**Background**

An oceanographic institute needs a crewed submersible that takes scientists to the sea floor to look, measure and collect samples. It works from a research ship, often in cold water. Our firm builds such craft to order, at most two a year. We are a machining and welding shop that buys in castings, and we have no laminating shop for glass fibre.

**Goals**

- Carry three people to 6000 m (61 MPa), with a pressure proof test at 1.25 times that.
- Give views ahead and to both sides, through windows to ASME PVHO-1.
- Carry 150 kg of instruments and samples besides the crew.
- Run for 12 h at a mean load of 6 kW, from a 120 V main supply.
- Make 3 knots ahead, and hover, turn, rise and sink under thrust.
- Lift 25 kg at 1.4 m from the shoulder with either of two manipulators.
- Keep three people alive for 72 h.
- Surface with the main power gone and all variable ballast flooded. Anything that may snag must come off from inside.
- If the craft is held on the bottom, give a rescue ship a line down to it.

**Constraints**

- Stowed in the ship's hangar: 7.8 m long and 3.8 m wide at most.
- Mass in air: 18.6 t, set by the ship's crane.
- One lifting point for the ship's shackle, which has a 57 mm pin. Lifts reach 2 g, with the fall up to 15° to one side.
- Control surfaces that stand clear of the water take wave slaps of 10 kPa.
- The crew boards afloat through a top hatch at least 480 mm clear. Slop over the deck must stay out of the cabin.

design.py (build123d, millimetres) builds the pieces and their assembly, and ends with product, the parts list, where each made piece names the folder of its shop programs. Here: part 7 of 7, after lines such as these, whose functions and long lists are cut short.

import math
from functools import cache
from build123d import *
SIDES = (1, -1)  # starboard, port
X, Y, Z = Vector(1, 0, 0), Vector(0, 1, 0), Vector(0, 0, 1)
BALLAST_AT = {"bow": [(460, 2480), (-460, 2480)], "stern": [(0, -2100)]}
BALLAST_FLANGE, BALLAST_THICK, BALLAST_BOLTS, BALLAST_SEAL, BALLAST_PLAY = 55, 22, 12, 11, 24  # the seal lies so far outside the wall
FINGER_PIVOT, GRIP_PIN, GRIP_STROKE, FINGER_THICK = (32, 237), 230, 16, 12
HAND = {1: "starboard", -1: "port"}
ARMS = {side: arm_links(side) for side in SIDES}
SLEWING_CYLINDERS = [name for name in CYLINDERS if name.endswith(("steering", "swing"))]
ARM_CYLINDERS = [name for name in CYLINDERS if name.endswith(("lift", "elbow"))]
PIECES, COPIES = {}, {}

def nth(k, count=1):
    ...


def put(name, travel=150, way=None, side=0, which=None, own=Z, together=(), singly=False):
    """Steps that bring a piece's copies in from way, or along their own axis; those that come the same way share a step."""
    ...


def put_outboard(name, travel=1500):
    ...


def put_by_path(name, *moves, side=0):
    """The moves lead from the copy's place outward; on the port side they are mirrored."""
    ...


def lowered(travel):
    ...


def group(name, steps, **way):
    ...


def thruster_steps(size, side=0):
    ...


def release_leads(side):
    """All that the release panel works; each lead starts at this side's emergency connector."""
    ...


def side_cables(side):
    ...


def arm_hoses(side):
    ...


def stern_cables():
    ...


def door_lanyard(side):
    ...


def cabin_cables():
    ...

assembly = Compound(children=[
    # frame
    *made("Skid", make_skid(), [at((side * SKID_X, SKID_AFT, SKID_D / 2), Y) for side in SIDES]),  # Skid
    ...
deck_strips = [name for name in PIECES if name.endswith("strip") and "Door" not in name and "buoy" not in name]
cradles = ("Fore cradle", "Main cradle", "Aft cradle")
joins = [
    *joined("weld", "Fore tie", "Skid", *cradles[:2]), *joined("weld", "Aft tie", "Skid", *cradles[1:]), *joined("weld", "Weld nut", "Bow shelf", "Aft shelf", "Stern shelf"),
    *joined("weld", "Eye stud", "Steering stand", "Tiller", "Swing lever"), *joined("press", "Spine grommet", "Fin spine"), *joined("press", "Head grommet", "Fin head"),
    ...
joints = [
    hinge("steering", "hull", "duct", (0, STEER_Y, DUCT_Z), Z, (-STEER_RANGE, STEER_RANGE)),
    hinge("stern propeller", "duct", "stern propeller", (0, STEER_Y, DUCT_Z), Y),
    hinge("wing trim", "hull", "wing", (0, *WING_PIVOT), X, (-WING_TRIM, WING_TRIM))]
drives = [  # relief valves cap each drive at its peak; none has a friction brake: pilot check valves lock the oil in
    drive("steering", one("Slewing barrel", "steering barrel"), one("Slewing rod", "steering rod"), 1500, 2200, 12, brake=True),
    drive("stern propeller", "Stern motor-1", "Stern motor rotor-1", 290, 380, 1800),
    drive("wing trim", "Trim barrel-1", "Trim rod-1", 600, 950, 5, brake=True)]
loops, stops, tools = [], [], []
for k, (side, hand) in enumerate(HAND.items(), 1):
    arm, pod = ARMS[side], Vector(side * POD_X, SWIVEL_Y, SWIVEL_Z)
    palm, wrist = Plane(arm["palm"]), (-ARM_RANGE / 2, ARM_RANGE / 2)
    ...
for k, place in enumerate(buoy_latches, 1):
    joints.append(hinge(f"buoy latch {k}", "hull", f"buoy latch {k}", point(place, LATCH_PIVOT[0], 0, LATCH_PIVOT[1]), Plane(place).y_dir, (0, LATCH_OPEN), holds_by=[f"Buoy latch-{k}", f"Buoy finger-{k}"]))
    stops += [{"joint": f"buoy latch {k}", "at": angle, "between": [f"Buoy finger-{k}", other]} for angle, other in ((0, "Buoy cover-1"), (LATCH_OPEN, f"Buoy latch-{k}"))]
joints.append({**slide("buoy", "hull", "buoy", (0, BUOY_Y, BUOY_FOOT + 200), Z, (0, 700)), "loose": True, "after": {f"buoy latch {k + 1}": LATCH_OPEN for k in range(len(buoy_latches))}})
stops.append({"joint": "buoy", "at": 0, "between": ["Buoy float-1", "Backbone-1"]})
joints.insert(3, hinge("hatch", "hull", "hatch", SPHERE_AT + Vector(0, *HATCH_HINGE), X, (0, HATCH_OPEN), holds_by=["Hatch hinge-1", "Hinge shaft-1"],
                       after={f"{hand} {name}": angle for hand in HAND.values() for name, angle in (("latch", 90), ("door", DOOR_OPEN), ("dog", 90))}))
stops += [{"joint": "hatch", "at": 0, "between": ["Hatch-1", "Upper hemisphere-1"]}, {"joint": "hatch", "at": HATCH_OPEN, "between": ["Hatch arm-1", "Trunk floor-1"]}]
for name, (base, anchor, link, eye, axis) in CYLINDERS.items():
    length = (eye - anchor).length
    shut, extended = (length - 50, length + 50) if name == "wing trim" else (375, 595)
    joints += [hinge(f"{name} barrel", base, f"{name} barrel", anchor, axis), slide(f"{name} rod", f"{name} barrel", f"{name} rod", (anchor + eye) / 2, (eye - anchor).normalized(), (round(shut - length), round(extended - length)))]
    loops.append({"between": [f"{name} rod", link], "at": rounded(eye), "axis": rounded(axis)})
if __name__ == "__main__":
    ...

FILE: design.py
    def arm_steps(side):
        hand = HAND[side]
        sideways = lambda name: [step for k, way in enumerate((X, -X)) for step in put(name, 80, way, which=slice(k + 1 - side, k + 2 - side))]
        ram_of = lambda name: nth(ARM_CYLINDERS.index(f"{hand} {name}"))
        swing = SLEWING_CYLINDERS.index(f"{hand} swing")
        axes = Plane(ARMS[side]["palm"])
        flat = lambda name: [step for k, way in enumerate((axes.z_dir, -axes.z_dir)) for step in put(name, 60, way, which=slice(k + 1 - side, k + 2 - side))]
        return [
            {"group": f"{hand} hand", "steps": [
                *put("Yaw actuator", side=side, together=["Yaw shaft"]), *put("Wrist adapter", 60, -axes.y_dir, side), *put("Yaw foot screw", 100, side=side),
                *put("Pitch actuator", 100, -axes.y_dir, side, together=["Pitch shaft"]), *put("Pitch foot screw", 100, side=side),
                *put("Roll motor", 100, axes.y_dir, side, together=["Roll flange"]), *flat("Hand plate"), *put("Hand screw", 50, side=side),
                *put("Grip cylinder", 60, axes.y_dir, side, together=["Grip piston"]), *put("Grip screw", 130, side=side), *put("Finger", 100, axes.y_dir, side, singly=True), *put("Crosshead pin", 80, side=side),
                *flat("Palm plate"), *put("Palm screw", 40, side=side), *put("Finger pin", 120, side=side), *put("Finger pin nut", 40, side=side)]},
            *group(f"{hand} arm", [
                *put("Upper arm spacer", side=side), *sideways("Upper arm plate"), *put("Upper arm screw", 50, side=side), *put("Arm bush", 40, side=side),
                *put("Cylinder barrel", 150, Plane(ARMS[side]["upper arm"]).z_dir * -1, which=ram_of("lift"), together=["Cylinder rod"]),
                *put("Cylinder barrel", 150, Plane(ARMS[side]["upper arm"]).z_dir, which=ram_of("elbow"), together=["Cylinder rod"]), *put("Short arm pin", 150, side=side), *put("Short pin nut", 40, side=side),
                *put("Forearm spacer", 200, X, side), {"put": [f"@{hand} hand"], "from": [1, 0, 0], "travel": 200}, *sideways("Forearm plate"), *put("Forearm screw", 50, side=side), *put("Pitch screw", 50, side=side),
                *put("Turret", 200, -Y, side), *put("Turret bush", 60, side=side), *put("Swing lever", 60, Z, side), *put("Eye stud", 60, which=nth(swing + 1)), *put("Lever screw", 60, side=side), *sideways("Shoulder cheek"), *put("Cheek screw", 50, side=side),
                *put("Long arm pin", 190, side=side), *put("Long pin nut", 40, side=side)], path=[[0, 0, 170], [0, 70, 0], [side * 1400, 0, 0]]),
            *put("Post washer", 60, side=side), *put("Post washer screw", 60, side=side), *put("Slewing barrel", 150, Z, which=nth(swing), together=["Slewing rod"]), *put("Eye stud washer", 50, which=nth(swing + 1)), *put("Eye stud nut", 50, which=nth(swing + 1)), *put("Swing release", 70, side=side)]

    def ballast_steps(name, k, whole):
        count, kind = len(BALLAST_AT[name]), name.capitalize()
        return group(f"ballast sphere {whole + 1}", [
            *put(f"{kind} ballast half", 100, Z, which=slice(k, k + 1)), *put(f"{kind} ballast seal", 50, Z, which=slice(k, k + 1)), *put(f"{kind} ballast ring", 50, Z, which=slice(k, k + 1)), *put(f"{kind} ballast half", 100, Z, which=slice(count + k, count + k + 1)),
            *put("Ballast screw", 80, which=nth(whole, BALLAST_BOLTS)), *put("Sea valve", 50, which=nth(whole)), *put("Ballast relief valve", 50, which=nth(whole))], **lowered(1200))

    def battery_steps(side):
        return group(f"{HAND[side]} battery", [
            *put("Battery floor", side=side), *put("Battery bearer", 50, -Z, side), *put("Battery washer", 30, side=side), *put("Battery screw", 50, side=side), *put("Battery side", 50, Z, side),
            *(step for name in ("end", "web", "module") for step in put(f"Battery {name}", 1200, Z, side)),
            *(step for name in ("Battery gasket", "Battery lid", "Lid washer", "Lid screw", "Relief valve", "Contactor gasket", "Contactor box", "Battery compensator") for step in put(name, side=side)),
            *put("Contactor screw", 250, side=side)], **{"from": [0, 0, -1], "travel": 1900})

    def pod_steps(side):
        return group(f"{HAND[side]} thruster", [
            *put("Side housing", side=side), *put("Outrigger", 50, side=side), *put("Vane", 100, side=side, own=X), *put("Side duct", 100, -Y, side), *thruster_steps("side", side)], **{"from": [side, 0, 0], "travel": 200})

    from_above = lambda *pieces: [step for name in pieces for step in put(name, 3200, Z)]
    fasten = lambda *pieces: [step for name in pieces for step in put(name, 110)]
    foam_steps = lambda name: [step for side, hand in HAND.items() for step in put(f"{hand.capitalize()} {name} foam", 1500, side * X)]
    tank_steps = lambda side: group(f"{HAND[side]} tank", [*put("Ballast tank", side=side), *put("Rivet nut", 40, side=side, own=-Z), *put("Vent valve", 50, side=side)], **lowered(1500))
    side_steps = lambda side: [
        *put_by_path(f"{HAND[side].capitalize()} belly", (side * 60, 0, 45), (side * 1500, 0, 0)), *put(f"{HAND[side].capitalize()} tail belly", 1600, side * X),
        *group(f"{HAND[side]} shoulder", [*put(f"{HAND[side].capitalize()} shoulder"), *put(f"{HAND[side].capitalize()} lap", 300, -side * X)], **{"from": [side, 0, 0], "travel": 1600})]
    order = [
        *from_above("Skid", *cradles, "Fore tie", "Aft tie", "Main beam", "Battery bracket", "Shelf bearer", "Machine shelf", "Sphere seat", "Girder", "Platform", "Hopper floor", "Hopper", "Swing stand", "Bow guard", "Tray bar", "Keel beam"),
        *put("Steering stand", 100, -Z), *put("Tail keeper", 100, -Z), *from_above("Starboard strut", "Port strut"), *put("Eye stud", 60, which=nth(0)), *from_above("Stern post", "Yoke", "Bow shelf", "Fore shelf", "Aft shelf", "Stern shelf", "Post cap", "Aft arch", "Shelf rib", "Backbone", "Swivel cheek", "Spar post", "Spar"),
        *put("Foam lug", 100, -Z), *put("Bearer stub", 200, Y), *put("Fin bearer", 60, Y),
        *put("Weld nut", 40), *put("Light hanger", 1200, Y), *put("Bow beam", 600, Y), *put("Light bar", 1200, Y), *put_outboard("Fore strap"), *put_outboard("Aft strap"), *put("Slot nut", 40, own=-Z, singly=True), *put_by_path("Chin foam", (0, 0, -70), (0, 600, 0)), *put("Chin screw", 110, singly=True),
        *put("Shot", 450, Z), *put("Shot magnet", 120), *put("Magnet screw", 100), *put("Anode", 100), *fasten("Anode screw"),
        *put("Water pump", 300), *put("Pump screw", 250), *put("Compensator", 300), *put("Compensator screw", 420),
        *foam_steps("tail"), *fasten("Tail screw"), *put_by_path("Cradle foam", (0, 500, 0), (0, 0, 3200)), *put("Keel foam", 800, -Z), *put("Cradle screw", 110, singly=True), *put("Platform foam", 400, -Z), *fasten("Platform screw"),
        *foam_steps("flank"), *fasten("Flank screw", "Flank pin"), *foam_steps("hip"), *fasten("Hip screw"),
        *battery_steps(1), *battery_steps(-1), *fasten("Battery release", "Charging socket"),
        *put_outboard("Power unit"), *put_outboard("Valve pack"), *put("Machine screw", 380, singly=True),
        *put("Arm valve pack", 300), *put("Arm valve screw", 200), *put("Arm post", 250), *fasten("Post screw"), *arm_steps(1), *arm_steps(-1),
        *put("Sample tray", 1000, Y), *put("Tray screw", 200, singly=True), *put("Lamp", 800, Y), *put("Camera", 800, Y), *put("Sonar", 800, Y), *put("Light bar screw", 50),
        *(step for side, hand in HAND.items() for step in put_by_path(f"{hand.capitalize()} cheek foam", (0, 0, -70), (side * 1600, 0, 0))),
        *put("Seat pad", 50), *group("crew sphere", [
            *put("Lower hemisphere"), *put("Centre window", 300), *put("Side window", 300), *put("Centre window seal"), *put("Side window seal"), *put("Centre window gasket"), *put("Side window gasket"), *put("Centre window ring"), *put("Side window ring"), *fasten("Window screw"),
            *group("cabin", [
                *put("Cabin floor"), *put("Couch", 100, Z), *put("Pilot seat", 100, Z), *put("Rack", 100, Z), *put("Floor bush", 30), *put("Standoff", 50, -Y), *put("Valve board", 200), *put("Board screw", 200),
                *put("Emergency battery", 300, Z), *put("Oxygen bottle"), *put("Console"), *put("Release panel"), *put("Cabin screw", 50), *put("Scrubber", 250), *put("Scrubber screw", 200), *put("Scrubber nut", 30), *put("Seat cushion")], **lowered(900)),
            *fasten("Floor washer", "Floor screw"), *(step for side in SIDES for step in put_by_path("Absorbent case", (-30, 0, 0), (0, 0, 400), side=side)), *put("Case screw", 30), *put("Couch cushion"), *put("Equator seal"),
            *group("upper half", [
                *put("Upper hemisphere"), *put("Penetrator seal"), *put("Penetrator"), *fasten("Penetrator screw"), *put("Hull connector"), *put("Emergency connector"),
                *put("Trunk gasket"), *group("trunk", [*put("Trunk floor"), *put("Trunk wall", 100, Z, singly=True), *put("Trunk pump", 30), *put("Trunk drain", 30)], **lowered(200)), *put("Trunk screw", 480),
                *group("hatch", [
                    *put("Hatch"), *put("Hatch seal", 150, -Z), *put("Hatch arm", 50, Z), *fasten("Hatch arm screw"), *put("Dog seal", 30), *put("Dog spindle", 160), *put("Cabin valve", 120), *put("Cabin valve knob", 60, -Z),
                    *put("Hatch hinge", 60, own=X, together=["Hinge shaft"]), *put("Hinge shaft washer", 40), *put("Hinge shaft screw", 40)], **lowered(600)),
                *put("Dog tongue", 1000, -Z), *put("Hatch hinge screw", 480)], **lowered(300)),
            *fasten("Equator screw")], path=[[0, 0, 690], [0, 55, 55], [0, 245, 855], [0, 0, 1300]]),
        *fasten("Seat bush", "Seat washer", "Seat screw"), *ballast_steps("bow", 0, 0), *ballast_steps("bow", 1, 1), *ballast_steps("stern", 0, 2), *fasten("Ballast mount screw"),
        *put("Swivel bush", 60), *put("Swivel actuator", 100, together=["Swivel pinion"]), *put("Actuator screw", 50), *put("Swivel shaft", 600), *put("Pinion bolt", 80), *put("Pinion nut", 25),
        *from_above("Starboard waist foam", "Port waist foam"), *put("Tie bolt", 450, which=slice(6, 10)),
        *tank_steps(1), *tank_steps(-1), *(step for side in SIDES for step in put_by_path("Tank screw", (0, 0, -150), (600, 0, 0), side=side)), *put("Tank tie", 600, Z), *fasten("Tie screw"),
        *(step for side in SIDES for step in put_by_path("Air bottle", (0, 0, -90), (600, 0, 0), side=side)), *put("Bottle screw", 330, singly=True),
        *put("Steering bush", 120, which=slice(0, 1)), *put("Bush screw", 60, which=slice(0, 2)),
        *group("stern thruster", [
            *put("Stern housing"), *put("Stern spoke", 50), *put("Duct", 400, Y), *put("Thrust sleeve", 130), *put("Upper steering pin", 250), *put("Duct pin", 250), *thruster_steps("stern")], **{"from": [0, -1, 0], "travel": 800}),
        *group("tiller", [*put("Lower steering pin"), *put("Tiller", 50, -Z), *put("Eye stud", 60, which=nth(1))], **{"from": [0, 0, -1], "travel": 400}), *put("Spoke bolt", 250, singly=True), *put("Spoke nut", 250, singly=True),
        *put("Slewing barrel", 200, -Z, which=nth(0), together=["Slewing rod"]), *put("Eye stud washer", 50, which=nth(0, 2)), *put("Eye stud nut", 50, which=nth(0, 2)),
        *group("fin", [
            *put("Fin spine"), *put("Fin foot", 50, Y), *put("Head post"), *put("Fin head", 50, Z), *put_outboard("Head cheek", 50), *put("Head cap", 50), *put("Mast plate"), *put("Head brace"), *put("Anchor plate"), *put("Trim anchor", 50, Z), *put("Anchor screw"),
            *put("Steering bush", 120, which=slice(1, 2)), *put("Bush screw", 60, which=slice(2, 4)), *put("Wing bush", 40),
            *put("Spine grommet", 120), *put("Head grommet", 30), *put("Mast grommet", 30, Z)],
            **lowered(400)),
        *fasten("Fin foot screw", "Post cap screw"), *put("Starboard fin skin", 1500, X), *put("Port fin skin", 1500, -X),
        *from_above(*(f"{hand.capitalize()} {name} foam" for name in ("bow", "middle", "stern") for hand in HAND.values())), *put("Tie bolt", 900, which=slice(0, 6)), *put("Tie bolt", 900, which=slice(10, None)),
        *(step for side in SIDES for step in side_steps(side)), *group("canopy", [*from_above("Nose", "Bow deck"), *put("Backing plate", 100, own=-Z), *fasten("Bow eye", "Bow eye nut")], **lowered(3200)), *put("Chin", 800, Y), *fasten("Seam screw"),
        *put("Deck spacer", 20), *from_above("Waist deck", "Stern deck"), *group("hatch deck", [
            *from_above("Ledge", "Hatch deck", "Coaming", "Starboard door", "Port door", "Door inner strip", "Door outer strip"), *put("Door rib", 100, -Z), *put("Lanyard guide", 60, own=-Z), *put("Lanyard pull", 60, -Z), *put("Scuff plate"), *fasten("Coaming screw"), *put("Hinge base", together=["Hinge leaf"]),
            *put("Door latch", 110, together=["Latch handle"]), *put("Latch tongue", 60, own=-Z), *fasten("Hinge screw", "Door screw")], **lowered(3200)), *fasten("Deck screw"),
        *fasten("Fin screw"), *pod_steps(1), *pod_steps(-1), *put("Outrigger bolt", 70), *put("Outrigger nut", 25),
        *put_outboard("Stern fin", 400), *(step for side in SIDES for step in put_by_path("Spar nut", (30, 0, 0), (0, 0, 100), side=side)), *fasten("Bearer washer", "Bearer screw"),
        *group("wing", [*put("Cross bar"), *put("Root plate", 50, -Z), *put("Wing lug", 50, -Z), *put("Trim horn", 50, Z)], **lowered(200)), *put("Wing shaft", 1900), *put_outboard("Wing hanger", 560),
        *put("Starboard wing panel", 300, X), *put("Port wing panel", 300, -X), *put_outboard("Nut plate", 200), *fasten("Wing screw", "Hanger screw", "Hanger lock screw", "Wing plug"),
        *put("Trim barrel", 100, Z, together=["Trim rod"]), *put("Trim pin", 80), *put("Trim pin nut", 30),
        *from_above("Telephone", "Transponder", "Aerial", "Strobe", "Current meter"), *fasten("Mast screw", "Meter screw"),
        *group("buoy", [*put("Buoy float"), *put("Line pack", 320, -Z), *from_above("Buoy cover", "Starboard buoy strip", "Port buoy strip"), *fasten("Beacon", "Eye bolt")], **lowered(600)),
        *from_above(*deck_strips), *put("Buoy latch", 110, together=["Buoy finger"]), *fasten("Latch screw", "Line clamp", "Chock", "Stern vent", "Vent pipe", "Band clip", "Vent pipe screw"), *put("Rail", own=Y), *fasten("Rail screw"), *put("Water probe", own=Y), *fasten("Probe screw")]

    bodies = {}
    for copy in (copy for copies in COPIES.values() for copy in copies):
        bodies.setdefault(copy["body"], []).append(copy["name"])

    # 120 V, 300 A: ten NiCd modules > fuses and contactors in the two contactor boxes > both power units (100 A each) and the four lamps (10 A each). Each box has its charging socket.
    # 24 V, 60 A: two NiCd modules > contactor boxes > both supply connectors > console and its fuses > four valve boards (8 sensor inputs, and 8 H-bridges of up to 0.45 A whose current is set one by one).
    #   The console feeds cameras, sonar, probe, log, transponder, aerial and strobe through the supply connectors. Both sockets of a board, valves and sensors, go to the one connector of what it serves:
    #   Board 1, starboard machine connector: stern motor, steering, swivel, side motor, water pump, the sea valves of the starboard and stern spheres, the tank's vent; two angles and two levels.
    #   Board 2, port machine connector: wing trim, swivel, side motor, water pump, the port sphere's sea valve, the tank's vent; two angles and a level.
    #   Boards 3 and 4, starboard and port arm connector: seven valves and their sensors each. The sea valves, and each angle and position sensor, are wired through their valve pack.
    # 24 V, 30 A emergency: cabin battery > console, scrubber fan and release panel > both emergency connectors. The stop button drops the contactors' coils; the valves spring shut and lock every cylinder.
    #   The explosive bolts' leads are screened pairs, which the panel keeps shorted until its key arms them; a lead to four bolts takes two ways of the connector, and their common return three.
    #   The panel's switches, one at a time: a battery's four bolts (19 A for 10 ms), an arm's four bolts and its pin (25 A), a side thruster's bolt (5.6 A), the buoy's latches (3.3 A), each on both sides where there are two;
    #   the shot magnets (1.7 A), the tanks' blow coils (0.8 A), the stern sphere's flood coil (0.8 A), the trunk pump (3.3 A) and the telephone. Hoses and leads of what is dropped pull apart.
    #   Its interlock drops bow and stern weights in turn: the shot (310 kg in water, at most 18 deg bow up once all has run), one battery (775 kg in all, at most 4 deg bow up), both arms (885 kg),
    #   and last the other battery (1350 kg, which lifts three flooded spheres; over 10 deg bow down if they are not flooded). More than 80 l let into the stern sphere then level the craft without a pump.
    # Oil, 210 bar: both power units > the cross-connected valve packs and the arm valve packs > each motor, actuator and cylinder. The spring compensators hold only the returns over the sea's pressure; each battery has a slack bladder.
    # Water: sea > sea valve > sphere > sea valve > pump > sea; the starboard pump serves its bow sphere and the stern one. The hatch's trunk has its own pump.
    # Air: each bottle > reducer > its tank's vent and blow valve; the water leaves by the flood holes.
    cables = [*(cable for side in SIDES for cable in side_cables(side) + arm_hoses(side) + release_leads(side)), *map(door_lanyard, SIDES), *stern_cables(), *cabin_cables()]

    both_arms = lambda **angles: {f"{hand} {name}": angle for hand in HAND.values() for name, angle in angles.items()}
    product = {
        "name": "Mir deep-diving crewed submersible", "yearly": 2, "balances": True,
        "pieces": PIECES, "bodies": bodies, "joins": joins, "joints": joints, "loops": loops, "stops": stops, "drives": drives, "tools": tools, "order": order, "cables": cables,
        "show": [
            {"move": {"stern propeller": 540, "steering": 45, "wing trim": 12, **both_arms(propeller=720, swivel=60)}, "seconds": 1.5},
            {"move": {"stern propeller": 1080, "steering": -45, "wing trim": -12, **both_arms(propeller=1440, swivel=-80, lift=-35, elbow=55, grip=GRIP_STROKE)}, "seconds": 2},
            {"move": {"steering": 0, "wing trim": 0, "starboard swing": -30, "port swing": 30, **both_arms(swivel=0, pitch=-40, yaw=25, roll=90)}, "seconds": 1.5},
            {"move": both_arms(grip=0), "seconds": 0.5},
            {"move": both_arms(swing=0, lift=0, elbow=0, pitch=0, yaw=0, roll=0), "seconds": 1.5}],
        "spec": {"size": [7800, 3800, None], "grams": 18600000, "volts": 120}}
